**Kick-off: 10 kg handling robot**

We sell robots through dealers, who install and look after them in small machine shops. They keep asking for a floor-mounted six-axis arm that loads lathes and mills. We expect to build 400 a year.

**Work**
- Payload 10 kg, its centre up to 100 mm ahead of the tool face; jolts of 300 N at the tool face.
- Reach 1,460 mm from the base axis to the wrist centre.
- Two shifts a day, often waiting stretched out with a part in the gripper.
- Speeds, base to tool: 130, 130, 200, 220, 240 and 300°/s.
- The base turns ±150° and the wrist bends ±100°.
- Repeatability 0.1 mm.
- The arm follows its gripper through machine windows. For 400 mm behind the wrist centre it may be 200 mm wide and 110 mm high.

**Surroundings**
- 5 to 40 °C, with coolant splashing from above. No hosing down.
- Mass under 170 kg.

**What it must fit**
- Floor plate: four M16 on a 270 mm square; two 12 mm dowels on a diagonal, 200 mm apart fore and aft and 280 mm across.
- Grippers: ISO 9409-1-40-4-M6.
- Our cabinet: six servo drives at 220 V, 5.6 kW of motors in all, 24 V for brakes.

**Safety and service**
- If control fails at full speed with the payload, the base, shoulder and elbow axes must still be stopped mechanically, without breaking a main structural part.
- Positions survive weeks without power.
- A dealer's fitter changes any motor, or the cables, with the robot bolted down and no joint taken apart.

**Money and means**
- Works cost 10,000 euros without the cabinet.
- We are a machining and assembly shop. Tooling for the whole arm may cost 80,000 euros, and two fitters build it with one hoist.

## Design

## What a stretched arm asks of each joint

The worst holding case is the arm level, with the payload 100 mm beyond the tool face. That is 1.55 m from the shoulder axis, so the payload alone asks 10 × 9.81 × 1.55 = 152 N m. The links add about 350 N m by estimate, which makes 500 N m, held for hours.

Cycloidal ratings below count 85% efficiency; strain-wave units with belts count 70%.

| Axis | Needs, N m | Motor through its gearing, N m | Rated / peak, N m | Speed |
|---|---|---|---|---|
| J1 base | about 450, to reach full speed in 0.5 s: 2 × 290 J / (2.6 rad/s × 0.5 s) | 4.8 × 121 × 0.85 = 494 | 490 / 1,450 | 149°/s |
| J2 shoulder | 500 | 6 × 121 × 0.85 = 617 | 600 / 1,500 | 149°/s |
| J3 elbow | about 173 | 4.8 × 81 × 0.85 = 330 | 245 / 612 | 222°/s |
| J4 forearm roll | about 23 | 1.27 × 1.5 × 50 × 0.7 = 67 | 51 / 127 | 250°/s |
| J5 wrist bend | about 23 | 0.64 × 80 × 0.7 = 36 | 29 / 56 | 270°/s |
| J6 tool | 10, if a load sits 100 mm off its axis | 0.64 × 50 × 0.7 = 22 | 22 / 66 | 337°/s |

J2 needs 500 / (121 × 0.85) = 4.9 N m at its motor. The 1.5 kW motor of J1 and J3 gives 4.8, so J2 gets a 1.8 kW motor in the same 110 mm frame. With 400 W and two of 200 W for the wrist, the total is 5.6 kW, all that the cabinet has.

## Where the motors and cables go

| Choice | Taken | Rejected, and why |
|---|---|---|
| Base axis | Motor on the axis, solid reducer, cables looped round it | Hollow reducer: thirteen leads need a hole of about 42 mm, so the motor moves aside and needs another gear pair. J1 and J2 would no longer share a reducer |
| J1 to J3 gearing | Cycloidal reducers | Planetary: 3 arcmin of play is 1.3 mm at 1,460 mm |
| Wrist motors | Across the forearm, with belts under side covers | J5 motor on its own joint: reducer face at 58 mm plus 108 mm of motor is 166 mm from the centre, against 100 allowed |
| Moving links | Aluminium | Iron: J2 has 100 N m to spare, which 10 kg at 1 m uses up |
| Large castings | Sand | Pressure die: a die for the 811 mm upper arm would take most of the tooling money |

The upper arm stands on one side of the shoulder and the J2 motor on the other, so the motor comes off without touching the arm. Lengths are 125 mm forward to J2, 625 to J3, then 120 up and 700 along to the wrist centre.

## Carrying the load to the floor

Base and turret are ductile iron: their weight does not load J2. The turret carries the J2 housing on a closed column, because J1 twists this part at up to 1,450 N m. The estimate is 0.8 mrad of twist, to be measured.

J2 and J3 bolt to 18 mm aluminium walls. Laser-cut steel rings spread the load of the screw heads there. A recess centres each of these two outputs, and one pin clocks it.

## A forearm that passes the window

J4's motor lies beside the elbow tube. A 24-to-36-tooth belt drives a hollow strain-wave unit, and the wrist cables pass through an acetal sleeve of 22 mm bore inside it. Both wrist motors lie across the forearm, and slotted plates tension their belts. J5's unit sits in one prong of the fork. J6's belt turns a cross shaft in the other, and two mitre gears turn the drive toward the tool. Bending J5 therefore also turns J6 by a fiftieth, which the controller takes out.

The tool flange is 72 mm wide to cover J6's reducer, where the gripper standard has 50. It therefore carries a 50 mm spigot, 6 mm high; without it grippers could centre only in the recess. The eight output screws notch the spigot's edge. Their low heads end 2.5 + 2.2 = 4.7 mm up, below its foot at 5, so a gripper's rim passes over them and the tool face need not move forward.

The J4 unit's bearing carries everything ahead of it. At rest it sees 10 × 9.81 × 0.75 = 74 N m from the payload and about 50 from forearm and wrist. It allows 258 N m in work, so the controller limits acceleration to about 9 m/s² at the payload, where the estimate is 240 N m; forearm and wrist must be weighed to confirm it.

## Stopping a runaway

Six thin aluminium cups stop J1 to J3, one at each end. They fold at a steady force and are renewed on one M5 screw. J1 brings about 290 J, which is 21 kN over 14 mm; J2 305 J, 19 kN over 16 mm; J3 165 J, 17 kN over 10 mm. That is with the motors cut off. Folding uses at most two thirds of a cup's length: 26 mm at J1, 20 at J2 and J3.

A J1 motor still driving at its peak pushes on the cup with 1,450 / 0.174 = 8.3 kN, and the stroke grows to 290 / (21 − 8.3) = 23 mm. A cup of 24 mm would give only 16, so J1's is 39 mm long. It is longer and not stronger, so that J4's bearing gets no harder a shock.

At J2 the motor's peak and the arm's weight take (1,500 + 500) / 0.123 = 16 of the 19 kN, which uses up the cup. The J2 cups must therefore be made stronger, without too great a shock on J4's bearing; their force and size have to be worked out. At J3 the same sum takes (612 + 173) / 0.094 = 8.4 of 17 kN, and the stroke grows to 165 / 8.6 = 19 of 20 mm: too close, so its cups must be longer.

The castings must be calculated at the cups' forces too: a J1 stop twists the turret with 21 × 174 = 3,650 N m, not 1,450.

## Making 400 a year

| Pieces | Material | Process | What it asks of the shape |
|---|---|---|---|
| Base, turret | ductile iron | sand cast, milled | about 1.5° draft, 3 mm stock on machined faces |
| Upper arm, elbow housing, forearm, wrist body, side covers | aluminium A356 | sand cast, milled | the same; hollows open for their cores |
| J4 belt case | aluminium 6061-T6 | milled from block | pockets with 10 mm corners |
| Motor and output flanges, trunnion, bearing cap, cross shaft, spacer, tool flange | steel C45 | turned, drilled; seats of trunnion and shaft ground, spacer hardened and ground | round bodies |
| Pulleys | aluminium 6061-T6 | turned, teeth milled | outer end open for the cutter |
| Crush cups | aluminium 6063-T6 | turned | plain cups |
| Plates, lids, hub covers, flat rings, pulley washers | mild steel S235; J5 ring S355 | laser | flat |
| Gaskets; loop liner | NBR; PET | steel-rule die | flat |
| Cable sleeve | acetal | turned | plain tube with collar |
| Battery board | FR4 | etched, placed | 80 × 68 mm |

Motors, reducers, mitre gears, belts, bearings, seals, sockets and fasteners are bought. Two motor frame sizes serve six axes, and one pulley serves five places.

## Cables that roll, and a battery within reach

Each motor has a power and an encoder cable, unbroken from the rear plate to its plug. With an earth lead they lie in a trough round the J1 pedestal and roll as the turret turns. The 9 mm cables roll at about 58 mm, over six diameters. Leads for J3 to J6 continue in a 32 mm guard along the upper arm, with free bows across J2 and J3.

A lithium cell behind its own lid keeps the turn counts, and a capacitor covers about ten minutes while it is changed.

## Building it and opening it again

The turret, with its reducer, is lowered onto the base and bolted from below. The J2 reducer, upper arm, elbow and forearm follow. Motors, wrist belts and covers go on last, so they come off with the arm standing. It is propped first, because each motor holds its axis's brake. The J4 belt goes in before its reducer, so renewing it means taking that joint apart. The J1 motor rises 26 mm to free its gear, then leaves aslant to the rear. The harness comes out through the rear opening with J1 at 140°.

Every lid lies on an NBR gasket, squeezed from 1 to 0.8 mm. Bare lids on the upper arm, elbow tube and belt case would let coolant reach the J4 belt, and leave only O-rings to keep it out of the J2 and J3 reducers. Sealing compound closes the belt case's joints with the elbow and the J4 motor; the fitter renews it when he changes that motor.

## Check against the brief

The changes I ask for to the J2 and J3 cups, the lower J3 stop and J4 are not in the model below yet; all must be made before its release.

| Target | Verdict |
|---|---|
| Reach 1,460 mm | Met: 125 + 625 + √(120² + 700²) = 1,460 |
| 10 kg, 100 mm out, held for long | Torque met by calculation: J2 500 of 600 N m, J5 23 of 29; J2's motor heat over hours at 40 °C to be tested |
| 300 N jolt | To be tested; J4's bearing is tightest: 300 × 0.65 + 50 = 245 of 258 N m, or 319 with the payload's 74 on top; its life under jolts has to be worked out |
| Speeds 130, 130, 200, 220, 240, 300°/s | Met: 149, 149, 222, 250, 270, 337°/s; J5's motor is fastest, at 3,600 of 5,000 rpm |
| Base ±150°, wrist ±100° | Met: ±159°, ±115° |
| Forearm 200 × 110 mm | Met: 180 × 96 |
| Repeatability 0.1 mm | To be tested |
| Mass under 170 kg | About 150 by estimate; to be weighed |
| Floor, cabinet | Met: M16 on a 270 mm square, 12 mm dowels 200 × 280 mm apart; six motors, 220 V, 5.6 kW, 24 V brakes |
| Gripper | Met: four M6 on 40 mm, 25 mm recess, 6 mm pin hole and 50 mm spigot |
| Mechanical stops | Missed at J2 if the motor still drives at its peak; not assured at the lower J3 stop, where a rolled forearm can touch another casting first; too close at J3's cups; otherwise to be tested by crushing cups, once the castings are calculated |
| Positions kept | To be tested |
| Two shifts a day | Not shown: life of reducers, belts and rolling cables to be worked out |
| 400 a year, two fitters, one hoist | Not shown: hours per arm and heaviest lift to be worked out |
| Motor and cable changes | Met by the assembly order, with the arm propped |
| 5 to 40 °C, splashes | To be tested, with gaskets under all lids and the J4 belt case sealed |
| 10,000 euros; 80,000 of tooling | Not costed; both must be before release. Sand castings, flat laser parts, shared motors and pulleys, and the solid J1 reducer serve them |

Weak spots:
- J4's bearing limits acceleration. The buyer must be asked whether 9 m/s² is quick enough.
- J4 to J6 have no hard stops. A J4 runaway would wind up the wrist cables, so J4 needs a stop or a switch that cuts its drive.
- A rolled forearm can touch the shoulder or upper arm before the lower J3 cup is spent. That stop must act earlier; by how many degrees has to be worked out over the travel of J2 and J4, and it costs elbow travel.
- The J2 and J3 grease chambers fill almost completely, so a sixth of the grease must be drawn back after filling to leave room for swelling.

design.py (build123d, millimetres) builds the pieces and their assembly, and ends with product, the parts list, where each made piece names the folder of its shop programs. Its other words: bodies: what moves as one, the first standing still; joins: how the copies of a body hold; joints: a tree, each at 0 in the pose drawn; couples: gears, screws, belts and cables; cables: drawn only; order: each copy with the way it comes from, and how far; show: about six seconds of the product at work; stands: false if it is held, hung or bolted down; mounted: what a wall, door or bench holds; yearly: how many are made in a year; spec: the ratings, loads, sizes and flows of such a product; drives: what moves each axis; tools: tool points with their payload; unit: two parts of one bought reducer or screw. Part 1 of 5:

FILE: design.py
"""Six-axis industrial robot arm, 10 kg at 1,460 mm. It faces -x; its motors are on the -y side."""

import math
from collections import namedtuple
from functools import cache

from build123d import *


# ---------------------------------------------------------------- axes
SHOULDER_X, SHOULDER_Z = -125, 425
UPPER_ARM = 625  # J2 to J3
ELBOW_OFFSET = 120  # J3 to the J4 line
FOREARM = 700  # J3 to the wrist centre, along J4
HAND = 113  # wrist centre to the tool face
LEAN, RISE = 41.5, 44

ON_FLOOR = Location()
ON_ARM = Pos(SHOULDER_X, 0, SHOULDER_Z) * Rot(0, LEAN, 0)  # z along the upper arm
ON_ELBOW = ON_ARM * Pos(0, 0, UPPER_ARM) * Rot(0, RISE - LEAN, 0)  # -x toward the wrist
ON_FOREARM = ON_ELBOW * Pos(0, 0, ELBOW_OFFSET)
ON_WRIST = ON_FOREARM * Pos(-FOREARM, 0, 0) * Rot(0, -RISE, 0)  # -x toward the tool

CENTRE = [(0, 0)]
UP, DOWN, FAR, NEAR, REAR, FRONT = (Vector(v) for v in ((0, 0, 1), (0, 0, -1), (0, 1, 0), (0, -1, 0), (1, 0, 0), (-1, 0, 0)))

# ---------------------------------------------------------------- shop sizes
DRAFT = 1.5
STOCK = 3  # on the machined faces of castings
BLEND = 3  # inside corners of castings
LEAD_IN = 0.5
FIT = 0.04  # a spigot is so much under its H7 bore
SLIP = 0.06  # the same in a bore that an end mill finishes
TIGHT = 0.01  # interference of a bearing ring on its ground seat
SHEET, PLATE = 3.04, 6.35
GASKET, SQUEEZED = 1, 0.8  # free, and under its screws
SEAL_CORD, SEAL_GROOVE = 1.5, (2.4, 1.15)  # O-rings of the wrist; width and depth of a face groove for them
MARK_D, MARK_DEPTH, MARK_EDGE = 3, 2, 4  # zero marks, and their distance from the joint's gap
ZERO_PIN_D = 6  # a pin through both links sets J1 and J2 to zero

# The end stops are cups of 6063-T6, which stay whole at teaching speed. In a runaway one folds up at a steady force, by 2/3 of its length at most, and is renewed
# Stretched out at full speed with the payload, counting the motor's rotor and the fall during the stroke:
#   J1 brings 290 J: 21 kN over 14 mm, 4.6 degrees;  J2 305 J: 19 kN over 16 mm, 7.5 degrees;  J3 165 J: 17 kN over 10 mm, 6 degrees.
# Only the rotor's share of that torque passes through a reducer: under 650 N m, of the 3,000 (J1, J2) and 1,225 (J3) that they bear for a moment.
# A J1 motor still driving at 1,450 N m takes 8.3 kN of its cup's force: the stroke is then 23 mm of the cup's 26, and the reducer bears under 2,100 N m.
Cup = namedtuple("Cup", "d wall length")
BUFFER_D, BUFFER_HEIGHT, CUP_FLOOR, CUP_SCREW, BUFFER_TAP = 30, 30, 2, 5, 12
J1_CUP, J2_CUP, J3_CUP = Cup(20, 2, 39), Cup(BUFFER_D, 1.5, BUFFER_HEIGHT), Cup(24, 1.5, BUFFER_HEIGHT)

Metric = namedtuple("Metric", "pitch core clear head key sink")
METRIC = {3: Metric(0.5, 2.5, 3.4, 5.5, 2.5, 6.5), 4: Metric(0.7, 3.3, 4.5, 7, 3, 8), 5: Metric(0.8, 4.2, 5.5, 8.5, 4, 10),
          6: Metric(1, 5, 6.6, 10, 5, 11), 8: Metric(1.25, 6.8, 9, 13, 6, 15), 10: Metric(1.5, 8.5, 11, 16, 8, 18)}
BoltCircle = namedtuple("BoltCircle", "pcd count size start", defaults=(0,))

# ---------------------------------------------------------------- bought drives; z runs from the motor toward the output
Motor = namedtuple("Motor", "frame corner flange body length cap notch pilot pilot_length bolts shaft shoulder tip key end_screw sockets iron")
Iron = namedtuple("Iron", "od rotor front rear brake")  # diameters of stator and rotor; z of the stack's two ends and of the brake
# Both sizes are ordered with the short shaft for robots, in place of 55 and 30 mm. A socket is (thread, y, z): power, then encoder
BIG_MOTOR = Motor(frame=110, corner=148, flange=12, body=130, length=156, cap=78, notch=35, pilot=95, pilot_length=5,
                  bolts=BoltCircle(130, 4, 8, 45), shaft=19, shoulder=6, tip=40, key=6, end_screw=6, sockets=((17, 14, -84), (12, -14, -110)),
                  iron=Iron(od=84, rotor=48.5, front=-25, rear=-88.5, brake=-93.5))
# J2 holds the arm's weight all day: its motor has wider and longer iron in the same frame, with tooth windings, and gives 6 N m at 15 kPa in its air gap
J2_MOTOR = BIG_MOTOR._replace(iron=Iron(od=98, rotor=60, front=-20, rear=-92, brake=-99))
SMALL_MOTOR = Motor(frame=60, corner=80, flange=7, body=92, length=108, cap=54, notch=19, pilot=50, pilot_length=3,
                    bolts=BoltCircle(70, 4, 5, 45), shaft=14, shoulder=8, tip=21, key=5, end_screw=5, sockets=((12, 9, -62), (8, -9, -82)),
                    iron=Iron(od=45.5, rotor=26.5, front=-14, rear=-62.5, brake=-66))

# z = 0 is the face of the case's flange that looks toward the motor; catalogue sizes
Cycloid = namedtuple("Cycloid", "od flange bolts pilot back nose out_d out out_bolts motor_gap")
RV60 = Cycloid(od=183, flange=22, bolts=BoltCircle(168, 16, 8, 11.25), pilot=150, back=22, nose=38, out_d=124, out=47, out_bolts=BoltCircle(96, 9, 10, 20), motor_gap=48)
RV25 = Cycloid(od=133, flange=18, bolts=BoltCircle(122, 16, 6, 11.25), pilot=105, back=20, nose=34, out_d=88, out=42, out_bolts=BoltCircle(66, 9, 8), motor_gap=85)
GEAR_D, GEAR_WEB, GEAR_REACH = 32, 4, 22  # input gear: diameter, the web under its end screw, and how far it enters the reducer

Wave = namedtuple("Wave", "od flange bolts body_d body out_d out out_bolts boss_d boss shaft shoulder tip hollow")
WAVE4 = Wave(od=110, flange=19, bolts=BoltCircle(100, 12, 4, 15), body_d=90, body=23, out_d=80, out=26, out_bolts=BoltCircle(66, 8, 5, 22.5), boss_d=64, boss=8, shaft=42, shoulder=9, tip=20, hollow=28)
WAVE5 = Wave(od=79, flange=7, bolts=BoltCircle(71, 8, 4, 22.5), body_d=63, body=27, out_d=50, out=31, out_bolts=BoltCircle(27, 6, 5), boss_d=40, boss=4, shaft=14, shoulder=5, tip=18, hollow=0)
WAVE6 = Wave(od=93, flange=10, bolts=BoltCircle(82, 8, 5, 22.5), body_d=72, body=36, out_d=60, out=39, out_bolts=BoltCircle(50, 8, 4, 22.5), boss_d=56, boss=6, shaft=10, shoulder=32.5, tip=50, hollow=0)

# ---------------------------------------------------------------- base
FOOT, FOOT_TOP, FOOT_PAD, FOOT_RELIEF = 300, 18, 62, 5
ANCHOR_SQUARE, ANCHOR_D = 270, 18
FLOOR_DOWELS, FLOOR_DOWEL_D = ((-100, -140), (100, 140)), 12
BARREL_R, BARREL_TOP, CHAMBER_R = 155, 140, 141
BOX_END, BOX_WIDTH, BOX_TOP, BOX_WALL = 246, 170, 110, 11
BAY_R, BAY_WIDTH, BAY_TOP = 203, 116, 165
PEDESTAL_R, PEDESTAL_WALL = 73, 12
HUB_WALL, RECESS = 18, 4  # under each carrier, and the recess that centres it
GREASE_PORT, PORT_PITCH, PORT_THREAD = 10, 1, 11  # M10 x 1; each cycloidal reducer is filled at a low one until grease comes out of a high one; at J2 and J3 a sixth is sucked back, so that the rest can swell
PORT_R, GREASE_ROOM = 66, (36, 5)  # the port beside a motor; diameter and depth of the room behind a carrier
GREASE_TUBE, GREASE_INLET = 8, (176, 36)  # the J1 reducer's low port is piped to this x, z on the far wall of the rear box
STOP_LUG = (190, 22, 133)  # end, width and top of the J1 stop
STOP_CAP_X, STOP_CAP_Y, STOP_CAP_Z = 174, 8.5, 123.5  # the seat of the cup on each side of it
J1_ZERO_ANGLE = 25
EARTH_AT, EARTH_BOSS_D = (200, 59, 74), 14  # the boss in the rear box, whose face looks at the opening
WEEP_AT, DRAIN_D = (225, 55), 8

# The harness: sheathed cables, loose between two glands in the base, and in a guard from the web to the elbow
ARM_GUARD, WRIST_CABLES = 32, 16  # the guard's bore is 26, and 50% full
GLAND_D, GLAND_SQUEEZE = 42, 0.4  # a gland's hole; its rubber is so much larger a side
LOOP_R, LINER, LINER_R = 114, 1, (82, 133)
LOOP_TURN = 106  # where the loop leaves the floor with J1 at zero
CLIP_WALL, CLIP_WIDTH, CLIP_TAB = 1.5, 12, 6

# ---------------------------------------------------------------- turret
SKIRT_R, SKIRT_Z, SKIRT_TOP = 190, 143, 152
SKIRT_BOLTS = BoltCircle(350, 12, 5)
UNDER_R, UNDER_Z = 155, 144  # the recess inside the skirt
J1_CASE_Z = 147
J1_MOTOR_Z = J1_CASE_Z + RV60.motor_gap
J1_FLANGE_D, J1_FLANGE, J1_SPIGOT_D, J1_SPIGOT = 150, 10, 100, 7  # the J1 motor comes out on a flange of its own
J1_FLANGE_R, J1_FLANGE_ANGLES = 70, (32, -32, -58, -90, -122, -148)  # its screws, all open to the sky
J1_SEAT_Z = J1_MOTOR_Z - J1_FLANGE
J1_LIFT, J1_RELIEF = GEAR_REACH + 4, 97  # the motor rises so far to free its gear, under a flat on the J2 housing at this distance from the axis
PEDESTAL_Z = J1_CASE_Z - RV60.out
DRUM_R, LEDGE_Z, TUB_FLOOR, TUB_WALL = 156, 192, 158, 14
PANEL_Y, PANEL_TOP, RIM_Z, RIM_BOSS_X = 115, 290, 222, 64
PANEL_PAD = (-80, 28, 202, 122)  # from x, to x, lower edge, distance of its face from the axis
NOSE_X, SHELF_Z, SHELF_TOP, SHELF_Y = -170, 247, 270, -92
RING_R, RING_NEAR, RING_FAR, WEB = 103, -30, 70, 12
CARRIER_Y = 77  # both carriers meet the upper arm here
J2_CASE_Y = CARRIER_Y - RV60.out
J2_MOTOR_Y = J2_CASE_Y - RV60.motor_gap
COLUMN_X, COLUMN_Y, COLUMN_WALL = -78, -20, 10  # rear and near faces of the closed column under the J2 housing
DECK_X, DECK = -93, 10  # rear edge and thickness of the deck that ties the column to the near panel
RISER_R, RISER_ANGLE, RISER_ROOF, RISER_TOP = 116, 220, 176, 188  # the harness comes up through a platform, over any water in the tub
WEB_WAY, WAY_D, BRANCH_WAY_D = (-110, 232), 40, 32  # x, z of the cable way through the column; holes for the guard, and for the leads of J3 and J4
DRAIN_ANGLES = (15, 36, 140, 165)
J1_RANGE, J1_STOP = 159, 160
DOG_R, DOG_Z, DOG_FOOT, DOG_FOOT_Z = (158, 189), 113.5, 41, 137  # the J1 stop dog under the skirt, and the half width of its foot
LUG_TOP, LUG_Y, ZERO_LUGS = 126, (-4, 24), ((-38, -6), (5, 22))  # on the J2 housing, from its axis
J2_ZERO = (-12, 117)  # x, z of the pin, from the J2 axis
EYE_X, EYE_THREAD = -24, 10  # an eye bolt in the large lug, and one in each rim boss
J2_RANGE, J2_STOPS = (-95, 70), (-97, 72)  # from upright; it leans back at +
J2_BUFFER_R, J2_BUFFER_Y, J2_STOP_Y = 123, 54, 32  # the turret's stops begin at J2_STOP_Y

# ---------------------------------------------------------------- upper arm
ARM_NEAR, ARM_FAR, ARM_WALL = 75, 147, 9
ARM_FRONT, ARM_REAR = -84, 22
ARM_HUB_R, ELBOW_R = 100, 86
ARM_LAND = 150  # face of the two hand holes
HAND_HOLE, HUB_COVER_D, HUB_COVER_BOLTS = 124, 152, BoltCircle(138, 4, 5, 45)
POCKET_DEPTH = 28
ARM_POCKETS = (((-72, 428, 9), (-38, 428, 12), (-38, 467, 9), (-72, 467, 9)),
               ((-26, 428, 12), (12, 428, 9), (12, 467, 9), (-26, 467, 9)),
               ((-72, 476, 6), (-34, 476, 6), (-34, 508, 6), (-61, 520, 8), (-58, 552, 4), (-72, 566, 4)),
               ((-25, 476, 6), (12, 476, 6), (13, 508, 20), (27, 534, 3), (14, 533, 3), (-1, 506, 6), (-25, 506, 6)))
STOP_BLOCK = (-44, 6, 110, 154, 36)  # from x, to x, from z, to z, y of its face
EAR_ANGLE, EAR_R, EAR_Y = -38, (108, 138), 39  # the block's ear, whose face meets the forward buffer
GUARD_AT, GUARD_SLANT = (-20, 315), -10  # x, z and heading of the guard where it is held, midway along the far face
CLIP_PITCH, CLIP_PILLAR, PILLAR_STUD, ARM_EARTH = 26, 40, 10, 58  # its two clips stand on pillars; the earth screw lies further on
ZERO_R, ZERO_ANGLE, ZERO_Y, ZERO_PITCH = 97, 21, 46, 16  # the boss of the zero plate is the J3 stop too

# ---------------------------------------------------------------- elbow
HUB_NEAR, HUB_FAR = -50, 58
J3_CASE_Y = CARRIER_Y - RV25.out
J3_FLANGE_D, J3_FLANGE, J3_SPIGOT_D, J3_SPIGOT = 159, 14, 112, 7
J3_FLANGE_BOLTS = BoltCircle(144, 8, 5, 22.5)
TUBE_R, TUBE_BORE, TUBE_END, COLLAR_R, COLLAR_X = 57, 90, 77, 67, -152
TUBE_LID_BOLTS = BoltCircle(102, 4, 4, 45)
J4_CASE_X = -141
GUSSET_Y, GUSSET_HOLE = 35, (-94, 54, 32)
TUBE_BOSSES, TUBE_BOSS_Z = (-77, 42), 183
TUBE_WAY, TUBE_WAY_Y = (24, 118), 58  # cable way across the tube
J3_RANGE, J3_STOP = 80, 81.5  # either way from a square elbow
J3_BUFFERS, J3_BUFFER_Y, J3_LUG_Y = ((-94, 42), (104, -24)), 56, 71  # x, z of the buffers' faces, which look down
CASE_FRONT, CASE_REAR, CASE_INNER, CASE_OUTER, CASE_HEIGHT = -168, -108, -69, -137, 92
CASE_WINDOW = (56, 62)  # under the lid on the front of the belt case
J4_MOTOR_Y = -104.5  # suits a belt of 360
J4_PLATE_WIDTH, J4_PLATE_SCREWS, J4_SLIDE = 62, (20, 38.5), 8
CASE_SCREWS = [(x, side * J4_PLATE_SCREWS[1]) for x in (-145, -132) for side in (-1, 1)]

# ---------------------------------------------------------------- forearm and wrist
J4_OUT_X = J4_CASE_X - WAVE4.out
NECK_X, NECK_FLANGE, NECK_R, NECK_BORE, NECK_SPIGOT_D = -176, 10, 36, 56, 84
NECK_BOLT_R, NECK_BOLT_ANGLES = 58, (13, 26)  # to each side of top and bottom, where a straight driver passes the fork
NECK_SPIGOT, NECK_DOWEL_R, NECK_DOWEL_D = 6, 55, 6
NECK_CLAMP_X = -292
FORK_R, FORK_REAR, FORK_Y, PRONG_Y, BOSS_Y, CROTCH = 48, -360, 64, 51, 33, -570
BAY_X, BAY_Z = (-551, -332), 38
J5_MOTOR_X, J6_MOTOR_X, MOTOR_Y = -400, -510, 55  # suit belts of 720 and 500
MOTOR_PLATE, PLATE_SCREWS, PLATE_SLIDE = (92, 78), (38, 33), 4
COVER_R, COVER_HEIGHT, COVER_WALL, COVER_EDGE = 46.5, 25, 4, 12
COVER_SCREWS = [(x, z) for x in (-455, -670) for z in (-38, 38)] + [(-322, 0)]
PRONG_SEAT_Y = 51
BODY_R, BODY_Y, BODY_FACE, BODY_FLANGE, BODY_FLANGE_D, BODY_WALL_Y = 33, 29, 63, 10, 94, 22
J5_DOWELS, J5_RING = BoltCircle(WAVE5.out_bolts.pcd, 3, 4, 30), (16, 37, 2.28)  # between the J5 output's screws; bore, outside and thickness of the ring under their heads
TRUNNION_PILOT, TRUNNION_BOLTS = 38, BoltCircle(52, 4, 4, 45)
WRIST_PORT_X, J5_SEAL, J6_SEAL = -22, 40, 62  # ports of the mitre gears' chamber, and bores of the O-rings that close it


# ================================================================ features that the pieces share
# "out" points out of the metal, toward the tool.
Holes = namedtuple("Holes", "spots out d depth kind sink", defaults=("drill", None))  # kind: drill, blind, countersink, flat, tap, tap through, ream, port; sink: counterbore
Seat = namedtuple("Seat", "at out steps fits", defaults=((),))  # steps: (diameter, depth) from the mouth in; fits are H7
Facing = namedtuple("Facing", "at out length width")
Pocket = namedtuple("Pocket", "at out length width corner depth")
Band = namedtuple("Band", "at out inner outer depth gap", defaults=(0, 0))  # a ring-shaped face or groove; gap: half width of what stays on its -x side
BackFace = namedtuple("BackFace", "at out d bore")  # a face that looks away from the tool, and the lead-in on it, cut through its bore


def facing(at, out):
    """A plane at a point; its x is the piece's x, or its y where the plane looks along x."""
    across = FAR if out.X else REAR
    return Plane(at, x_dir=across - out * across.dot(out), z_dir=out)


def polar(radius, angle):
    return radius * math.cos(math.radians(angle)), radius * math.sin(math.radians(angle))


def ring(bolts, at=(0, 0, 0), out=UP):
    """The points of a bolt circle; it is laid out alike from both sides of a flange."""
    plane = facing(at, Vector(abs(out.X), abs(out.Y), abs(out.Z)))
    return [plane.from_local_coords(polar(bolts.pcd / 2, bolts.start + 360 * k / bolts.count)) for k in range(bolts.count)]


def tapped(bolts, at, out, depth, kind="tap"):
    return Holes(ring(bolts, at, out), out, bolts.size, depth, kind)


def cleared(bolts, at, out, depth, sink=0):
    size = METRIC[bolts.size]
    return Holes(ring(bolts, at, out), out, size.clear, depth, sink=(size.sink, sink) if sink else None)


def zero_mark(at, out):
    return Holes([Vector(at)], out, MARK_D, MARK_DEPTH, "blind")


def aim(frame, direction):
    """A direction of a link, in the room."""
    return (frame * Pos(direction)).position - frame.position


def outline(*corners):
    """A polygon; a corner with a third number is rounded."""
    with BuildSketch() as sketch:
        turn = sum(a[0] * b[1] - b[0] * a[1] for a, b in zip(corners, corners[1:] + corners[:1]))
        Polygon(*[c[:2] for c in corners[::1 if turn > 0 else -1]], align=None)
        for x, y, radius in (c for c in corners if len(c) == 3):
            fillet(sketch.vertices().sort_by_distance((x, y, 0))[0], radius)
    return sketch.sketch


def rectangle(x0, x1, y0, y1, radius=0):
    return outline(*[(*corner, radius) if radius else corner for corner in ((x0, y0), (x1, y0), (x1, y1), (x0, y1))])


def disc(radius, at=(0, 0), flats=None):
    with BuildSketch() as sketch:
        with Locations(at):
            Circle(radius)
            if flats:
                Rectangle(3 * radius, 2 * flats, mode=Mode.INTERSECT)
    return sketch.sketch


def pierced(plan, *holes):
    """A plan less round holes, given as (diameter, points)."""
    with BuildSketch() as blank:
        add(plan)
        for d, points in holes:
            with Locations(*[tuple(point)[:2] for point in points]):
                Circle(d / 2, mode=Mode.SUBTRACT)
    return blank.sketch


def stadium(x0, x1, radius):
    with BuildSketch() as sketch:
        with Locations(((x0 + x1) / 2, 0)):
            SlotCenterToCenter(x1 - x0, 2 * radius)
    return sketch.sketch


def section(*corners, about=Plane.XY):
    """The half section (radius, height) of something round that stands on a plane."""
    return Plane(about.origin, x_dir=about.x_dir, z_dir=-about.y_dir) * outline(*corners)


def turned(*corners, about=Plane.XY, mode=Mode.ADD):
    revolve(section(*corners, about=about), Axis(about.origin, about.z_dir), mode=mode)


def drafted(sketch, start, end, edge=0, taper=DRAFT):
    """A block on a plan from height start to end, which narrows toward end and is rounded there."""
    with BuildPart() as block:
        extrude(sketch, abs(end - start), dir=UP, taper=taper)
        if edge:
            fillet(block.faces().sort_by(Axis.Z)[-1].edges(), edge)
    return Pos(0, 0, start) * (block.part if end > start else block.part.mirror(Plane.XY))


def drafted_y(sketch, start, end, edge=0, taper=DRAFT):
    """The same on a side view (x, z), from y = start to end."""
    return Plane.XZ * drafted(sketch, -start, -end, edge, taper)


def blend(part, radius, where):
    """Rounds those inside corners of a casting whose middles pass a test."""
    sides, corners = {}, []
    for face in part.faces():
        for edge in face.edges().filter_by(lambda e: where(e @ 0.5)):
            sides.setdefault(edge, []).append(face.normal_at(edge @ 0.5))
    for edge, (one, *other) in sides.items():
        if other and one.get_angle(other[0]) > 25 and part.is_inside(edge @ 0.5 + (one - other[0]).normalized() * 0.3):
            corners.append(edge)
    fillet(corners, radius)


def side_view(sketch, y):
    return Plane.XZ.offset(-y) * sketch


def drilled_depth(holes):
    return holes.depth + (3 * METRIC[holes.d].pitch if holes.kind == "tap" else 1.5 if holes.kind == "ream" else 0)


def hole_section(holes):
    r = holes.d / 2
    mouth = [(holes.sink[0] / 2, 0), (holes.sink[0] / 2, -holes.sink[1]), (r, -holes.sink[1])] if holes.sink and holes.kind != "countersink" else [(r, 0)]
    if holes.kind == "port":
        core = r - PORT_PITCH / 2
        return [(0, 0), *mouth, (r, -PORT_THREAD), (core, -PORT_THREAD), (core, -holes.depth), (0, -holes.depth - 0.6 * core)]
    if holes.kind == "countersink":
        return [(0, 0), (holes.sink / 2, 0), (r, r - holes.sink / 2), (r, -holes.depth), (0, -holes.depth)]
    if holes.kind in ("tap", "ream"):
        core, deep = METRIC[holes.d].core / 2 if holes.kind == "tap" else r - 0.1, drilled_depth(holes)
        return [(0, 0), *mouth, (r, -holes.depth), (core, -holes.depth), (core, -deep), (0, -deep - 0.6 * core)]
    if holes.kind == "blind":
        return [(0, 1), (r, 1), (r, -holes.depth), (0, -holes.depth - 0.6 * r)]
    return [(0, 0), *mouth, (r, -holes.depth), (0, -holes.depth)]


def seat_section(seat):
    corners, above = [(0, STOCK + 1)], -STOCK - 1
    for d, depth in seat.steps:
        r, mouth = d / 2, max(above, 0)
        lead = [(r + LEAD_IN, -mouth), (r, -mouth - LEAD_IN)] if d in seat.fits else [(r, -above)]
        corners += [*([(r + LEAD_IN, -above)] if d in seat.fits and above < 0 else []), *lead, (r, -depth)]
        above = depth
    return [*corners, (0, -above)]


def cutters(cut):
    """What one machined feature takes away."""
    with BuildPart() as metal:
        if isinstance(cut, Holes):
            for spot in cut.spots:
                turned(*hole_section(cut), about=facing(spot, cut.out))
        elif isinstance(cut, Seat):
            turned(*seat_section(cut), about=facing(cut.at, cut.out))
        elif isinstance(cut, Band):
            plane = facing(cut.at, cut.out).offset(-cut.depth)
            extrude(plane * pierced(disc(cut.outer / 2), (cut.inner, CENTRE)), cut.depth + STOCK + 1, dir=cut.out)
            if cut.gap:
                extrude(plane * rectangle(-cut.outer, 0, -cut.gap, cut.gap), cut.depth + STOCK + 1, dir=cut.out, mode=Mode.SUBTRACT)
        elif isinstance(cut, BackFace):
            turned((0, LEAD_IN), (cut.bore / 2, LEAD_IN), (cut.bore / 2 + LEAD_IN, 0), (cut.d / 2, 0), (cut.d / 2, -STOCK - 1), (0, -STOCK - 1), about=facing(cut.at, cut.out))
        else:
            corner, depth = (cut.corner, cut.depth) if isinstance(cut, Pocket) else (0, 0)
            plan = rectangle(-cut.length / 2, cut.length / 2, -cut.width / 2, cut.width / 2, corner)
            extrude(facing(cut.at, cut.out).offset(-depth) * plan, depth + STOCK + 1, dir=cut.out)
    return metal.part


def machine(cuts):
    for cut in cuts:
        add(cutters(cut), mode=Mode.SUBTRACT)


# ================================================================ castings
PIN_SHANK = 8  # the part of a carrier's pin that is pressed into its link


def carrier_dowel(reducer, at, out):
    """The place of the dowel that clocks a carrier, midway between two of its bolts."""
    return facing(at, out).from_local_coords(polar(reducer.out_bolts.pcd / 2, reducer.out_bolts.start + 180))


def clamp_ring_sizes(reducer):
    """Bore and outside of the steel ring under a carrier's screws in an aluminium link."""
    bolts = reducer.out_bolts
    return bolts.pcd - bolts.size - 12, bolts.pcd + bolts.size + 12


def carrier_seat(reducer, at, out, clamp_ring=False):
    """The recess, the dowel hole, the bolt holes and the seats of their heads for a carrier, whose face lies at a point."""
    at, bolts, (bore, outside) = Vector(at), reducer.out_bolts, clamp_ring_sizes(reducer)
    return [Seat(at + out * RECESS, out, ((reducer.out_d + 26, 0), (reducer.out_d, RECESS)), (reducer.out_d,)),
            cleared(bolts, at, out, HUB_WALL + STOCK), Holes([carrier_dowel(reducer, at, -out)], out, PIN_SHANK, bolts.size, "ream"),
            Band(at - out * HUB_WALL, -out, bore - 2, outside + 2) if clamp_ring else Holes(ring(bolts, at - out * (HUB_WALL + STOCK), out), -out, METRIC[bolts.size].sink, STOCK, "flat")]


def case_seat(reducer, at, out, shroud, depth=0):
    """The bore for a reducer's case, whose flange lies at a point, inside a shroud of that depth."""
    steps = ((reducer.od + 3, shroud), (reducer.pilot, shroud + (depth or reducer.back + 3)))
    return [Seat(Vector(at) + out * shroud, out, steps, (reducer.pilot,)), tapped(reducer.bolts, at, out, 2 * reducer.bolts.size + 2)]


def port(at, out, depth):
    return Holes([Vector(at)], out, GREASE_PORT, depth, "port")


def buffer_seat(frame, at, out):
    """The tapped hole for a buffer in a cast face, which leans by its draft toward the far side."""
    tilt = polar(1, DRAFT)
    return Holes([(frame * Pos(at)).position], aim(frame, out * tilt[0] + FAR * tilt[1]), CUP_SCREW, BUFFER_TAP, "tap")


def drafted_by(height):
    return height * math.tan(math.radians(DRAFT))


def clip_loop(bore):
    """The middle of a P-clip's loop, from its screw; the cables run along x."""
    return Vector(0, bore / 2 + CLIP_WALL + CLIP_TAB, bore / 2 + CLIP_WALL)


# ---------------------------------------------------------------- base
CORNERS = [(sx, sy) for sx in (-1, 1) for sy in (-1, 1)]
REAR_SCREWS = [(side * y, z) for side in (-1, 1) for y, z in ((78, 22), (77, 92), (48.5, 150))]
J1_ZERO_SPOT = Vector(*polar(SKIRT_BOLTS.pcd / 2, J1_ZERO_ANGLE), SKIRT_Z)
BOX_ROOM_Y = BOX_WIDTH / 2 - BOX_WALL - 2
BASE_PORT = port((PEDESTAL_R + 1, 0, PEDESTAL_Z - 10), REAR, PEDESTAL_R + 2)  # it looks at the rear opening
INLET_PORT = port((GREASE_INLET[0], BOX_WIDTH / 2 - 0.5, GREASE_INLET[1]), FAR, BOX_WALL + 4)
STOP_SEATS = [Holes([Vector(STOP_CAP_X, side * (STOP_CAP_Y + 2 * STOCK), STOP_CAP_Z)], FAR * side, J1_CUP.d + 2, 2 * STOCK, "flat") for side in (-1, 1)]
BASE_HOLES = [
    BASE_PORT, INLET_PORT,
    Holes([Vector(STOP_CAP_X, STOP_CAP_Y, STOP_CAP_Z)], FAR, CUP_SCREW, 2 * STOP_CAP_Y, "tap through"),
    Holes([Vector(*WEEP_AT, FOOT_RELIEF)], DOWN, DRAIN_D, FOOT_TOP - FOOT_RELIEF)]
ANCHORS = Holes([Vector(sx * ANCHOR_SQUARE / 2, sy * ANCHOR_SQUARE / 2, FOOT_TOP) for sx, sy in CORNERS], UP, ANCHOR_D, FOOT_TOP)
FOOT_CUTS = [Facing((0, 0, 0), DOWN, FOOT + 4, FOOT + 4), Holes([Vector(x, y, 0) for x, y in FLOOR_DOWELS], DOWN, FLOOR_DOWEL_D, 10, "ream")]
BASE_CUTS = [
    *carrier_seat(RV60, (0, 0, PEDESTAL_Z), UP), *STOP_SEATS,
    Holes([Vector(0, 0, PEDESTAL_Z)], UP, GREASE_PORT, 12, "flat"),
    Holes([J1_ZERO_SPOT + DOWN * (SKIRT_Z - BOX_TOP)], UP, ZERO_PIN_D, 10, "ream"),
    Seat(EARTH_AT, REAR, ((EARTH_BOSS_D + 8, 0),)), Holes([Vector(EARTH_AT)], REAR, 5, 12, "tap"),
    Facing((BOX_END, 0, BAY_TOP / 2), REAR, BOX_WIDTH + 10, BAY_TOP + 10),
    Holes([Vector(BOX_END, y, z) for y, z in REAR_SCREWS], REAR, 4, 10, "tap")]


def rear_room(end):
    """The room in the rear box and in the battery bay over it, open to the rear."""
    box, bay, (x, y, z) = BOX_ROOM_Y, BAY_WIDTH / 2 - BOX_WALL - 4, EARTH_AT
    top, roof = BOX_TOP - BOX_WALL, BAY_TOP - BOX_WALL
    with BuildPart() as room:
        extrude(Plane.YZ.offset(CHAMBER_R - 30) * rectangle(-box, box, FOOT_TOP, top, 8), end - CHAMBER_R + 30)
        extrude(Plane.YZ.offset(BAY_R + 8) * rectangle(-bay, bay, top - 20, roof, 8), end - BAY_R - 8)
        extrude(Plane.YZ.offset(x + STOCK) * Pos(0, z) * stadium(y, box + EARTH_BOSS_D, EARTH_BOSS_D / 2), -24, mode=Mode.SUBTRACT)  # the earth boss
    return room.part


def base_chamber(prints=10):
    """The room for the harness, round the pedestal."""
    top, mouth = PEDESTAL_Z + RECESS + STOCK, CHAMBER_R + 2
    with BuildPart() as room:
        turned((PEDESTAL_R + 3, FOOT_TOP, 6), (CHAMBER_R - 2, FOOT_TOP, 6), (mouth, BARREL_TOP), (mouth - prints / 10, BARREL_TOP + prints), (0, BARREL_TOP + prints), (0, top), (PEDESTAL_R, top, 3))
    return room.part


def pedestal_hollow(prints=10):
    """The way to the carrier's screws, from below."""
    hollow, under = PEDESTAL_R - PEDESTAL_WALL, PEDESTAL_Z - HUB_WALL - STOCK
    with BuildPart() as room:
        turned((0, -prints), (hollow + 3 - prints / 10, -prints), (hollow + 3, FOOT_RELIEF), (hollow, under, 3), (0, under))
    return room.part


@cache
def base_body():
    half = FOOT / 2
    with BuildPart() as body:
        add(drafted(rectangle(-half, half, -half, half, 12), FOOT_RELIEF, FOOT_TOP, 2))
        for sx, sy in CORNERS:
            add(drafted(rectangle(sx * half, sx * (half - FOOT_PAD), sy * half, sy * (half - FOOT_PAD), 12), FOOT_RELIEF, -STOCK))
        add(drafted(disc(BARREL_R), FOOT_RELIEF, BARREL_TOP, 2))
        add(drafted(rectangle(100, BOX_END + STOCK + 4, -BOX_WIDTH / 2, BOX_WIDTH / 2), FOOT_RELIEF, BOX_TOP, 3))
        bay = outline((BAY_R - 9, -BAY_WIDTH / 2, 4), (BOX_END + STOCK, -BAY_WIDTH / 2), (BOX_END + STOCK, BAY_WIDTH / 2), (BAY_R - 9, BAY_WIDTH / 2, 4), (BAY_R, 0, 190))
        add(drafted(bay, BOX_TOP - 4, BAY_TOP, 2.5))
        extrude(Plane.YZ.offset(BOX_END + STOCK) * rectangle(-half, half, 0, BAY_TOP + 5), 10, mode=Mode.SUBTRACT)
        blend(body.part, BLEND, lambda p: p.Z > FOOT_RELIEF + 1 and p.X < BOX_END - 1)
        add(drafted(rectangle(BARREL_R - 8, STOP_LUG[0], -STOP_LUG[1] / 2 - 0.3, STOP_LUG[1] / 2 + 0.3, 3), BOX_TOP - 1, STOP_LUG[2]))
        blend(body.part, BLEND - 0.5, lambda p: BOX_TOP - 1 < p.Z < STOP_LUG[2] - 1 and abs(p.Y) < STOP_LUG[1] and BARREL_R - 6 < p.X < STOP_LUG[0] + 1)
    return body.part


def make_base():
    with BuildPart() as base:
        add(base_body())
        add(base_chamber(), mode=Mode.SUBTRACT)
        add(pedestal_hollow(), mode=Mode.SUBTRACT)
        add(rear_room(BOX_END + 10), mode=Mode.SUBTRACT)
        machine([ANCHORS, *FOOT_CUTS, *BASE_CUTS, *BASE_HOLES])
    return base.part


# ---------------------------------------------------------------- turret
J2_AXIS = Vector(SHOULDER_X, 0, SHOULDER_Z)
SHOULDER_PARTING = J2_CASE_Y - RV60.back  # the cores round the J2 housing meet here
SKIRT_SPOTS = ring(SKIRT_BOLTS, (0, 0, SKIRT_Z))
DOG_SPOT = SKIRT_SPOTS.pop(SKIRT_BOLTS.count // 2)
SKIRT_CUTS = [Band((0, 0, SKIRT_Z), DOWN, 2 * UNDER_R - 12, 2 * SKIRT_R + 12, gap=DOG_FOOT + 2), Holes(SKIRT_SPOTS, DOWN, SKIRT_BOLTS.size, SKIRT_TOP - SKIRT_Z, "tap through")]
ON_RISER = Rot(0, 0, RISER_ANGLE) * Pos(RISER_R, 0, 0)
J1_FLANGE_SPOTS = [Vector(*polar(J1_FLANGE_R, angle), J1_SEAT_Z) for angle in J1_FLANGE_ANGLES]
# The J2 stops, each as the arm stands when it meets them, and the x of the cast face that takes the blow.
REAR_STOP, FORWARD_STOP = (Pos(J2_AXIS) * Rot(0, angle, 0) for angle in (J2_STOPS[1], J2_STOPS[0] + EAR_ANGLE))
REAR_STOP_X, FORWARD_STOP_X = STOP_BLOCK[1] - STOCK + BUFFER_HEIGHT, -BUFFER_HEIGHT
FORWARD_BUFFER = buffer_seat(FORWARD_STOP, (FORWARD_STOP_X, J2_BUFFER_Y, J2_BUFFER_R), REAR)
# It is lifted on three M10 eye bolts and a three-leg sling, with the upper arm 15 degrees forward and the forearm down; the eyes come out for work.
EYES = [Vector(RIM_BOSS_X, side * (PANEL_Y - 19), PANEL_TOP + 5) for side in (-1, 1)] + [J2_AXIS + Vector(EYE_X, sum(LUG_Y) / 2, LUG_TOP - 2)]
EYE_SEATS = [*[Pocket(eye + Vector(0, side * 16, 11), FAR * side, 56, 22, 10, 34) for eye, side in zip(EYES, (-1, 1))],
             Pocket(J2_AXIS + Vector(-8, LUG_Y[0], LUG_TOP + 9), NEAR, 84, 22, 10, LUG_Y[1] - LUG_Y[0] + 1)]
# J1 is vented on top; J2 is filled under its motor and vented over it, 90% of the way up its chamber.
TURRET_PORTS = [port((PORT_R, 0, J1_SEAT_Z), UP, J1_SEAT_Z - J1_CASE_Z - RV60.back - 2),
                *[port(J2_AXIS + Vector(0, J2_MOTOR_Y, side * PORT_R), NEAR, RV60.motor_gap - RV60.back - 2) for side in (-1, 1)]]
# The screw holes of the J1 flange and the J2 motor are blind, so that no grease passes the O-rings.
TURRET_HOLES = [
    *TURRET_PORTS, Holes(J1_FLANGE_SPOTS, UP, 5, 7.5, "tap"), Holes(EYES, UP, EYE_THREAD, 19, "tap"), FORWARD_BUFFER,
    Holes([ON_RISER.position + UP * RISER_ROOF], DOWN, GLAND_D, RISER_TOP - RISER_ROOF + 1), Holes([DOG_SPOT + UP * (SKIRT_TOP - SKIRT_Z)], UP, SKIRT_BOLTS.size, 8, "tap"),
    Holes([J1_ZERO_SPOT], DOWN, ZERO_PIN_D, SKIRT_TOP - SKIRT_Z + 1, "ream"),
    Holes([J2_AXIS + Vector(J2_ZERO[0], LUG_Y[0], J2_ZERO[1])], NEAR, ZERO_PIN_D, LUG_Y[1] - LUG_Y[0] + 1, "ream"),
    *[Holes([Vector(*polar(DRUM_R + 4, angle), TUB_FLOOR + DRAIN_D / 2 + 0.5)], Vector(*polar(1, angle), 0), DRAIN_D, TUB_WALL + 10) for angle in DRAIN_ANGLES]]
TURRET_CUTS = [
    *case_seat(RV60, (0, 0, J1_CASE_Z), DOWN, J1_CASE_Z - UNDER_Z),
    Seat((0, 0, J1_CASE_Z + RV60.back + 3), DOWN, ((J1_SPIGOT_D, J1_SEAT_Z - J1_CASE_Z - RV60.back),), (J1_SPIGOT_D,)),
    BackFace((0, 0, J1_SEAT_Z), DOWN, J1_FLANGE_D + 2, J1_SPIGOT_D),
    Seat(J2_AXIS + FAR * RING_FAR, FAR, ((2 * RING_R + 2, 0),)),
    Seat((WEB_WAY[0], RING_FAR, WEB_WAY[1]), FAR, ((WAY_D, WEB + 1),)), *EYE_SEATS,
    *case_seat(RV60, J2_AXIS + FAR * J2_CASE_Y, FAR, RING_FAR - J2_CASE_Y),
    Seat(J2_AXIS + FAR * J2_MOTOR_Y, NEAR, ((BIG_MOTOR.corner + 4, 0), (BIG_MOTOR.pilot, RV60.motor_gap - RV60.back + 2)), (BIG_MOTOR.pilot,)),
    tapped(BIG_MOTOR.bolts, J2_AXIS + FAR * J2_MOTOR_Y, NEAR, 15)]


def riser_room(margin=0):
    """The plan of the hollow in which the harness turns up from its loop."""
    with BuildSketch() as plan:
        with Locations(ON_RISER * Rot(0, 0, 82) * Pos(-12, 0)):
            SlotCenterToCenter(24, GLAND_D + 6 + 2 * margin)
    return plan.sketch


def stop_dog():
    """Its flank lies flat on a cup when J1 meets its stop."""
    cos, sin = polar(1, 180 - J1_STOP)
    flanks = [(-r, (r * sin - STOP_CAP_Y - J1_CUP.length) / cos + drafted_by(J1_CUP.d / 2)) for r in (DOG_R[0] - 4, DOG_R[1] + 10)]
    with BuildPart() as dog:
        add(drafted(rectangle(-DOG_R[1] - 20, 20 - DOG_R[0], -DOG_FOOT, DOG_FOOT), SKIRT_Z - 1, DOG_FOOT_Z))
        add(drafted(outline(*flanks, *[(x, -y) for x, y in flanks[::-1]]), DOG_FOOT_Z + 1, DOG_Z, 2))
        blend(dog.part, BLEND, lambda p: abs(p.Z - DOG_FOOT_Z) < 0.1)
        turned((DOG_R[0] - 1, SKIRT_Z), (DOG_R[1] + 0.5, SKIRT_Z), (DOG_R[1] - 0.5, DOG_Z - 1), (DOG_R[0], DOG_Z - 1), mode=Mode.INTERSECT)
    return dog.part


@cache
def turret_tub():
    """The skirt and the drum with its two flat panels, round the J1 motor."""
    pilot, bore, stock_z = RV60.pilot / 2 - STOCK, J1_SPIGOT_D / 2 - STOCK, SKIRT_Z - STOCK
    roof, pocket_roof = J1_CASE_Z + RV60.back, LEDGE_Z - 13
    with BuildPart() as tub:
        turned((0, stock_z), (SKIRT_R + 0.3, stock_z), (SKIRT_R, SKIRT_TOP, 3), (DRUM_R, SKIRT_TOP, 10), (DRUM_R - 1, LEDGE_Z, 14), (0, LEDGE_Z))
        add(drafted(disc(DRUM_R - 0.6, flats=PANEL_Y), SKIRT_TOP, PANEL_TOP + 10))
        rims = outline((-200, SHELF_TOP), (-108, SHELF_TOP), (-104, PANEL_TOP, 4), (70, PANEL_TOP), (108, RIM_Z, 10), (200, RIM_Z), (200, 400), (-200, 400))
        extrude(side_view(rims, 0), 200, both=True, mode=Mode.SUBTRACT)
        add(drafted(disc(DRUM_R - TUB_WALL + 4, flats=PANEL_Y - TUB_WALL + 4), PANEL_TOP + 10, TUB_FLOOR, 5), mode=Mode.SUBTRACT)
        platform = outline((0, 0), (-200, COLUMN_Y), polar(200, RISER_ANGLE + 18)) & disc(DRUM_R - 6, flats=PANEL_Y - 5)
        add(drafted(platform, TUB_FLOOR - 2, RISER_TOP))
        add(drafted(disc(RV60.od / 2 + 6), TUB_FLOOR - 2, J1_SEAT_Z + STOCK, 4))
        for side in (-1, 1):
            add(drafted(disc(16, (RIM_BOSS_X, side * (PANEL_Y - 19))), TUB_FLOOR - 2, PANEL_TOP + 7, 3))
            # pockets under the ledges
            add(drafted(outline((-74, side * (PANEL_Y - 1), 5), (74, side * (PANEL_Y - 1), 5), (34, side * (DRUM_R - 14), 30), (-34, side * (DRUM_R - 14), 30)), stock_z, pocket_roof), mode=Mode.SUBTRACT)
        turned((0, stock_z), (UNDER_R + 1, stock_z), (UNDER_R, UNDER_Z, 3), (pilot, UNDER_Z), (pilot - 1, roof, 3), (bore, roof), (bore - 1, J1_SEAT_Z + 9), (0, J1_SEAT_Z + 9), mode=Mode.SUBTRACT)
        add(drafted(riser_room(), stock_z, RISER_ROOF, 2), mode=Mode.SUBTRACT)
        add(drafted(ON_RISER * disc(GLAND_D / 2 - STOCK), RISER_ROOF - 1, RISER_TOP + 1), mode=Mode.SUBTRACT)
        x, low = WEB_WAY[0], WEB_WAY[1] - 25
        notch = outline((x - 40, PANEL_TOP + 1), (x - 40, low), (x + 25, low, 12), (x + 27, PANEL_TOP + 1))
        extrude(side_view(notch, RING_FAR), 60, dir=FAR, mode=Mode.SUBTRACT)
        blend(tub.part, BLEND, lambda p: abs(p.Z - pocket_roof) < 0.1)
        blend(tub.part, BLEND, lambda p: p.Z > TUB_FLOOR + 7 and abs(p.X - RIM_BOSS_X) < 20 and abs(p.Y) < PANEL_Y - 7)
        add(stop_dog())
    return tub.part


def from_parting(sketch, *ends, taper=1):
    """A block on a side view, drafted from where the shoulder's cores meet."""
    return [drafted_y(sketch, SHOULDER_PARTING, end, taper=taper) for end in ends]


def stop_views(frame, face, side):
    """Side views of a J2 stop whose face looks away from one side: its boss, and the notch in front of it."""
    inner, outer, face = RING_R + 1, J2_BUFFER_R + BUFFER_D / 2 + 2, face - side * drafted_by(J2_BUFFER_Y - J2_STOP_Y)
    boss = outline((face - side * 45, inner - 9), (face - side * 45, inner), (face, inner, 3), (face, outer, 2), (face + side * 15, outer, 6), (face + side * 30, inner + 8), (face + side * 14, inner - 16))
    notch = outline((face - side * 60, inner - 3), (face + side * 4, inner - 3), (face + side * 4, outer), (face - side * 60, outer))
    return [Plane.XZ.to_local_coords(frame * Plane.XZ.location * view) for view in (boss, notch)]


J2_STOP_FACES = ((REAR_STOP, REAR_STOP_X, 1), (FORWARD_STOP, FORWARD_STOP_X, -1))
AHEAD, BEHIND = ((SHOULDER_X + x, SHOULDER_Z + z) for x, z in (polar(RING_R - 1, angle) for angle in (206, 30)))  # where wall and web leave the J2 housing


def web_view():
    return outline((NOSE_X + 4, SHELF_Z), (NOSE_X + 4, 287, 30), (AHEAD[0] + 4, AHEAD[1] + 2), BEHIND, (111, RIM_Z - 2), (132, RIM_Z - 2), (132, TUB_FLOOR - 2), (-132, TUB_FLOOR - 2), (-132, SHELF_Z))


def column_block():
    """What the column takes up, from the tub's floor and the middle of the front wall into the J2 housing."""
    front = NOSE_X + 5
    view = outline((COLUMN_X + 20, TUB_FLOOR - 2), (COLUMN_X + 20, AHEAD[1]), (AHEAD[0] + 6, AHEAD[1]), (front, 288), (front, TUB_FLOOR - 2))
    with BuildPart() as block:
        extrude(side_view(view, COLUMN_Y), RING_FAR - 1 - COLUMN_Y, dir=FAR)
        extrude(pierced(disc(2 * DRUM_R), (2 * DRUM_R - TUB_WALL, CENTRE)), SHELF_Z + 5, mode=Mode.SUBTRACT)
    return block.part

def column_walls():
    """With the web and the front wall they make a closed box, which takes the twist of J1: 0.8 mrad and under 90 MPa at its peak."""
    web_y, x, y = RING_FAR - WEB, COLUMN_X - COLUMN_WALL, COLUMN_Y + COLUMN_WALL
    plan = outline((-250, COLUMN_Y), (COLUMN_X, COLUMN_Y, 8), (COLUMN_X, web_y, 10), (COLUMN_X + 12, web_y), (COLUMN_X + 12, web_y + 2), (x - 6, web_y + 2), (x - 6, web_y), (x, web_y, 4), (x, y, 4), (-250, y))
    with BuildPart() as walls:
        extrude(plan, SHOULDER_Z)
        foot = outline((-250, COLUMN_Y - 5), (COLUMN_X + 5, COLUMN_Y - 5), (COLUMN_X + 5, 30), (COLUMN_X + 12, web_y - 8), (COLUMN_X + 12, web_y + 1), (x + 1, web_y + 1), (x + 1, y - 1), (-250, y - 1))
        extrude(Plane.XY.offset(RISER_TOP) * foot, COLUMN_WALL, dir=DOWN)
        blend(walls.part, BLEND, lambda p: abs(p.Z - RISER_TOP) < 0.1)
        add(column_block(), mode=Mode.INTERSECT)
    return walls.part


def turret_deck():
    with BuildPart() as deck:
        extrude(side_view(rectangle(NOSE_X, DECK_X, SHELF_TOP - DECK, SHELF_TOP, 4), COLUMN_Y + 1), PANEL_Y, dir=NEAR)
        extrude(disc(DRUM_R - 6, flats=PANEL_Y - 7), PANEL_TOP, mode=Mode.INTERSECT)
    return deck.part


def cable_way(prints=0):
    """The cored holes through the column; that in the web is bored afterwards."""
    with BuildPart() as way:
        extrude(side_view(disc(WAY_D / 2, WEB_WAY), 0), prints - COLUMN_Y, dir=NEAR)
        extrude(side_view(disc(WAY_D / 2 - STOCK, WEB_WAY), 0), RING_FAR + prints, dir=FAR)
    return way.part


@cache
def turret_shoulder():
    """The J2 housing with the column, the web and the front wall that carry it."""
    web_y, crest = RING_FAR - WEB, (SHOULDER_X - RING_R + 1, SHOULDER_Z)
    with BuildPart() as shoulder:
        add(from_parting(outline((NOSE_X, SHELF_TOP - 4), (NOSE_X, 286, 30), AHEAD, crest, (crest[0] + 13, SHOULDER_Z), (AHEAD[0] + 11, AHEAD[1] + 3), (NOSE_X + 11, 289, 30), (NOSE_X + 11, SHELF_TOP - 4)), -76, RING_FAR))
        extrude(Plane.YZ * outline((-76, 288), (RING_NEAR + 4, SHOULDER_Z + 1), (-90, SHOULDER_Z + 1), (-90, 288)), 300, dir=FRONT, mode=Mode.SUBTRACT)
        extrude(Plane.XY.offset(SHELF_Z) * outline((NOSE_X, RING_FAR), (NOSE_X, SHELF_Y, 10), (-116, SHELF_Y), (-136, -58), (-147, -20), (-147, 20), (-134, web_y), (-134, RING_FAR)), SHELF_TOP - SHELF_Z)
        extrude(side_view(web_view(), web_y), WEB, dir=FAR)
        extrude(Plane.XY.offset(TUB_FLOOR - 3) * disc(RV60.pilot / 2 + 4), J1_MOTOR_Z - TUB_FLOOR, mode=Mode.SUBTRACT)
        extrude(side_view(Pos(0, J1_SEAT_Z + STOCK + 9) * stadium(-50, 50, 9), web_y), WEB, dir=FAR, mode=Mode.SUBTRACT)  # clears the flange's seat
        add(from_parting(outline(BEHIND, (2, 410), (-60, 410)), -16, web_y + 1))
        add(column_walls())
        add(turret_deck())
        add(cable_way(), mode=Mode.SUBTRACT)
        for stop in J2_STOP_FACES:
            boss, notch = stop_views(*stop)
            extrude(side_view(notch, J2_STOP_Y), RING_FAR, dir=FAR, mode=Mode.SUBTRACT)
            add(drafted_y(boss, J2_STOP_Y, RING_FAR))
        for x0, x1 in ZERO_LUGS:
            add(from_parting(rectangle(SHOULDER_X + x0, SHOULDER_X + x1, SHOULDER_Z + 85, SHOULDER_Z + LUG_TOP, 3), *LUG_Y))
        axis, floor, far = facing(J2_AXIS, FAR), J2_MOTOR_Y - STOCK, RING_FAR + STOCK
        turned((0, floor), (78, floor, 6), (84, floor - 4, 6), (88, RING_NEAR, 4), (RING_R, RING_NEAR, 9), (RING_R + 0.7, SHOULDER_PARTING), (RING_R - 0.5, far), (0, far), about=axis)
        shroud, pilot, bore = RV60.od / 2 - 1.5, RV60.pilot / 2 - STOCK, BIG_MOTOR.pilot / 2 - STOCK
        turned((0, floor), (bore, floor), (bore - 1, SHOULDER_PARTING), (pilot - 1, SHOULDER_PARTING, 3), (pilot, J2_CASE_Y + STOCK), (shroud - 1, J2_CASE_Y + STOCK, 3), (shroud, far), (0, far), about=axis, mode=Mode.SUBTRACT)
        relief = Pos(SHOULDER_X, SHOULDER_Z) * Rot(0, 0, -46) * outline((J1_RELIEF, 45), (J1_RELIEF, -12, 10), (RING_R + 3, -20), (RING_R + 3, 45))
        extrude(side_view(relief, BIG_MOTOR.notch + 6), RING_FAR - RING_NEAR, dir=NEAR, mode=Mode.SUBTRACT)
        blend(shoulder.part, BLEND, lambda p: p.Z > SHOULDER_Z + RING_R - 13 and p.X < SHOULDER_X + 30)
    return shoulder.part


@cache
def turret_body():
    x0, x1, low, out = PANEL_PAD
    with BuildPart() as body:
        add(turret_tub())
        add(turret_shoulder())
        add(drafted_y(rectangle(x0, x1, low, PANEL_TOP - 1, 12), -PANEL_Y + 7, -out, 2.5))
        blend(body.part, BLEND, lambda p: abs(p.Y + PANEL_Y - 1) < 2 and p.Z > low - 2 and x0 - 2 < p.X < x1 + 2)
        blend(body.part, 2 * BLEND, lambda p: abs(p.Y - COLUMN_Y) < 0.1 and SHELF_TOP - DECK - 0.1 < p.Z < SHELF_TOP + 0.1)
        blend(body.part, BLEND, lambda p: PANEL_TOP < p.Z < AHEAD[1] - 42 and (abs(p.Y - COLUMN_Y) < 0.1 and NOSE_X + 20 < p.X < COLUMN_X or abs(p.X - COLUMN_X) < 5 and p.Y < RING_FAR - 1))
    return body.part


def make_turret():
    with BuildPart() as turret:
        add(turret_body())
        machine([*SKIRT_CUTS, *TURRET_CUTS, *TURRET_HOLES])
    return turret.part


# ---------------------------------------------------------------- upper arm
ARM_PARTING = (ARM_NEAR + ARM_FAR) / 2
HUBS = ((0, RV60, ARM_HUB_R), (UPPER_ARM, RV25, ELBOW_R))
ON_ZERO_BOSS = Pos(0, ZERO_Y, UPPER_ARM) * Rot(0, ZERO_ANGLE, 0) * Pos(0, 0, -ZERO_R)
ZERO_SCREWS = [(ON_ZERO_BOSS * Pos(side * ZERO_PITCH / 2, 0, 0)).position for side in (-1, 1)]
REAR_BUFFER = Holes([Vector(STOP_BLOCK[1] - STOCK, J2_BUFFER_Y, J2_BUFFER_R)], REAR, CUP_SCREW, BUFFER_TAP, "tap")
UNDER_GUARD = Pos(GUARD_AT[0], ARM_LAND, GUARD_AT[1]) * Rot(0, GUARD_SLANT, 0)
ON_CLIP_PAD = UNDER_GUARD * Pos(-clip_loop(ARM_GUARD).Y, 0, 0)
CLIP_SPOTS, ARM_EARTH_SPOT = [(ON_CLIP_PAD * Pos(0, 0, side * CLIP_PITCH / 2)).position for side in (-1, 1)], (UNDER_GUARD * Pos(0, 0, ARM_EARTH)).position
ARM_PORTS = [port((0, CARRIER_Y + HUB_WALL + STOCK, z), FAR, HUB_WALL + STOCK) for z, _, _ in HUBS]
ARM_CUTS = [
    *[cut for z, reducer, _ in HUBS for cut in carrier_seat(reducer, (0, CARRIER_Y, z), NEAR, True)],
    *[Facing((0, ARM_LAND, z), FAR, HUB_COVER_D + 8, HUB_COVER_D + 8) for z, _, _ in HUBS],
    *[tapped(HUB_COVER_BOLTS, (0, ARM_LAND, z), FAR, ARM_LAND - ARM_FAR + ARM_WALL, "tap through") for z, _, _ in HUBS],
    *[Seat(spot, FAR, ((28, 0),)) for spot in (*CLIP_SPOTS, ON_CLIP_PAD.position, ARM_EARTH_SPOT)], Holes([*CLIP_SPOTS, ARM_EARTH_SPOT], FAR, 5, ARM_LAND - ARM_FAR + ARM_WALL, "tap through"),
    Holes(ZERO_SCREWS, NEAR, 4, 9, "tap"), Holes([Vector(J2_ZERO[0], STOP_BLOCK[4], J2_ZERO[1])], NEAR, ZERO_PIN_D, 12, "ream"),
    Pocket((STOP_BLOCK[1] - STOCK + 11, STOP_BLOCK[4], sum(STOP_BLOCK[2:4]) / 2), NEAR, 22, 70, 10, J2_BUFFER_Y + BUFFER_D / 2 + 1 - STOP_BLOCK[4])]


def j3_stop_view():
    """The boss beside the elbow; each of its flanks lies flat on a buffer when J3 meets its stop."""
    proud = drafted_by(J3_BUFFER_Y - ARM_NEAR - 1)
    front, rear = ([(Rot(0, side * J3_STOP, 0) * Pos(x + side * u, 0, z - proud)).position for u in (-28, 13)] for side, (x, z) in zip((-1, 1), J3_BUFFERS))
    return Pos(0, UPPER_ARM) * outline((front[0].X, front[0].Z), (front[1].X, front[1].Z, 4), (-32, -113, 10), (rear[1].X, rear[1].Z, 4), (rear[0].X, rear[0].Z), (-28, -72))


def arm_outline(inset=0):
    """The side view: the beam runs ahead of the line between the hubs and sweeps into them."""
    with BuildSketch() as view:
        add(rectangle(ARM_FRONT + inset, ARM_REAR - inset, 0, UPPER_ARM))
        for z, _, radius in HUBS:
            add(disc(radius - inset, (0, z)))
        for x, z, radius in ((ARM_FRONT, 60, 600), (ARM_REAR, 97, 120), (ARM_FRONT, UPPER_ARM - 32, 600), (ARM_REAR, UPPER_ARM - 83, 70)):
            fillet(view.vertices().sort_by_distance((x, z, 0))[0], radius + inset)
    return view.sketch


@cache
def arm_body():
    x0, x1, z0, z1, block_y = STOP_BLOCK
    pad = CARRIER_Y - RECESS - STOCK
    with BuildPart() as body:
        for face in (ARM_NEAR, ARM_FAR):
            add(drafted_y(arm_outline(), ARM_PARTING, face, 7))
        add(drafted_y(rectangle(x0, x1, z0, z1, 5), ARM_NEAR + 6, block_y, 3))
        face = [polar(r, 90 - EAR_ANGLE + 0.3) for r in EAR_R]
        add(drafted_y(outline((*face[0], 2), (*face[1], 2), (x0 + 4, z1 - 14), (x0 + 12, z0 + 2), (x0, z0 - 10, 20)), ARM_NEAR + 8, EAR_Y))
        add(drafted_y(disc(RV60.out_d / 2 + 12), ARM_NEAR + 1, pad))
        for pocket in ARM_POCKETS:
            add(drafted_y(outline(*pocket), ARM_NEAR - 1, ARM_NEAR + POCKET_DEPTH, 2, 2), mode=Mode.SUBTRACT)
        add(drafted_y(j3_stop_view(), ARM_NEAR + 1, ZERO_Y))
        add(drafted_y(disc(ELBOW_R + 4, (0, UPPER_ARM)), ZERO_Y - 1, HUB_FAR + 3), mode=Mode.SUBTRACT)
        add(drafted_y(disc(ELBOW_R - 1.5, (0, UPPER_ARM)), ARM_NEAR + 9, HUB_FAR + 3))
        clip_pad = Pos(ON_CLIP_PAD.position.X, ON_CLIP_PAD.position.Z) * Rot(0, 0, 90 - GUARD_SLANT) * stadium(-CLIP_PITCH / 2, CLIP_PITCH / 2, 11)
        for boss in (clip_pad, disc(11, (ARM_EARTH_SPOT.X, ARM_EARTH_SPOT.Z))):
            add(drafted_y(boss, ARM_FAR - 1, ARM_LAND + STOCK))
        add(drafted_y(disc(RV25.od / 2 + 5, (0, UPPER_ARM)), HUB_FAR, pad, 2), mode=Mode.SUBTRACT)
        for z, _, _ in HUBS:
            add(drafted_y(disc(HUB_COVER_D / 2 + 1, (0, z)), ARM_FAR - 1, ARM_LAND + STOCK))
            add(drafted_y(disc(GREASE_ROOM[0] / 2, (0, z)), pad - 1, CARRIER_Y + GREASE_ROOM[1], 2, 5), mode=Mode.SUBTRACT)
        blend(body.part, BLEND, lambda p: p.Y >= ARM_FAR - 0.1 or abs(p.Y - ARM_NEAR) < 0.1 and p.Z < z1 + 1)
    return body.part
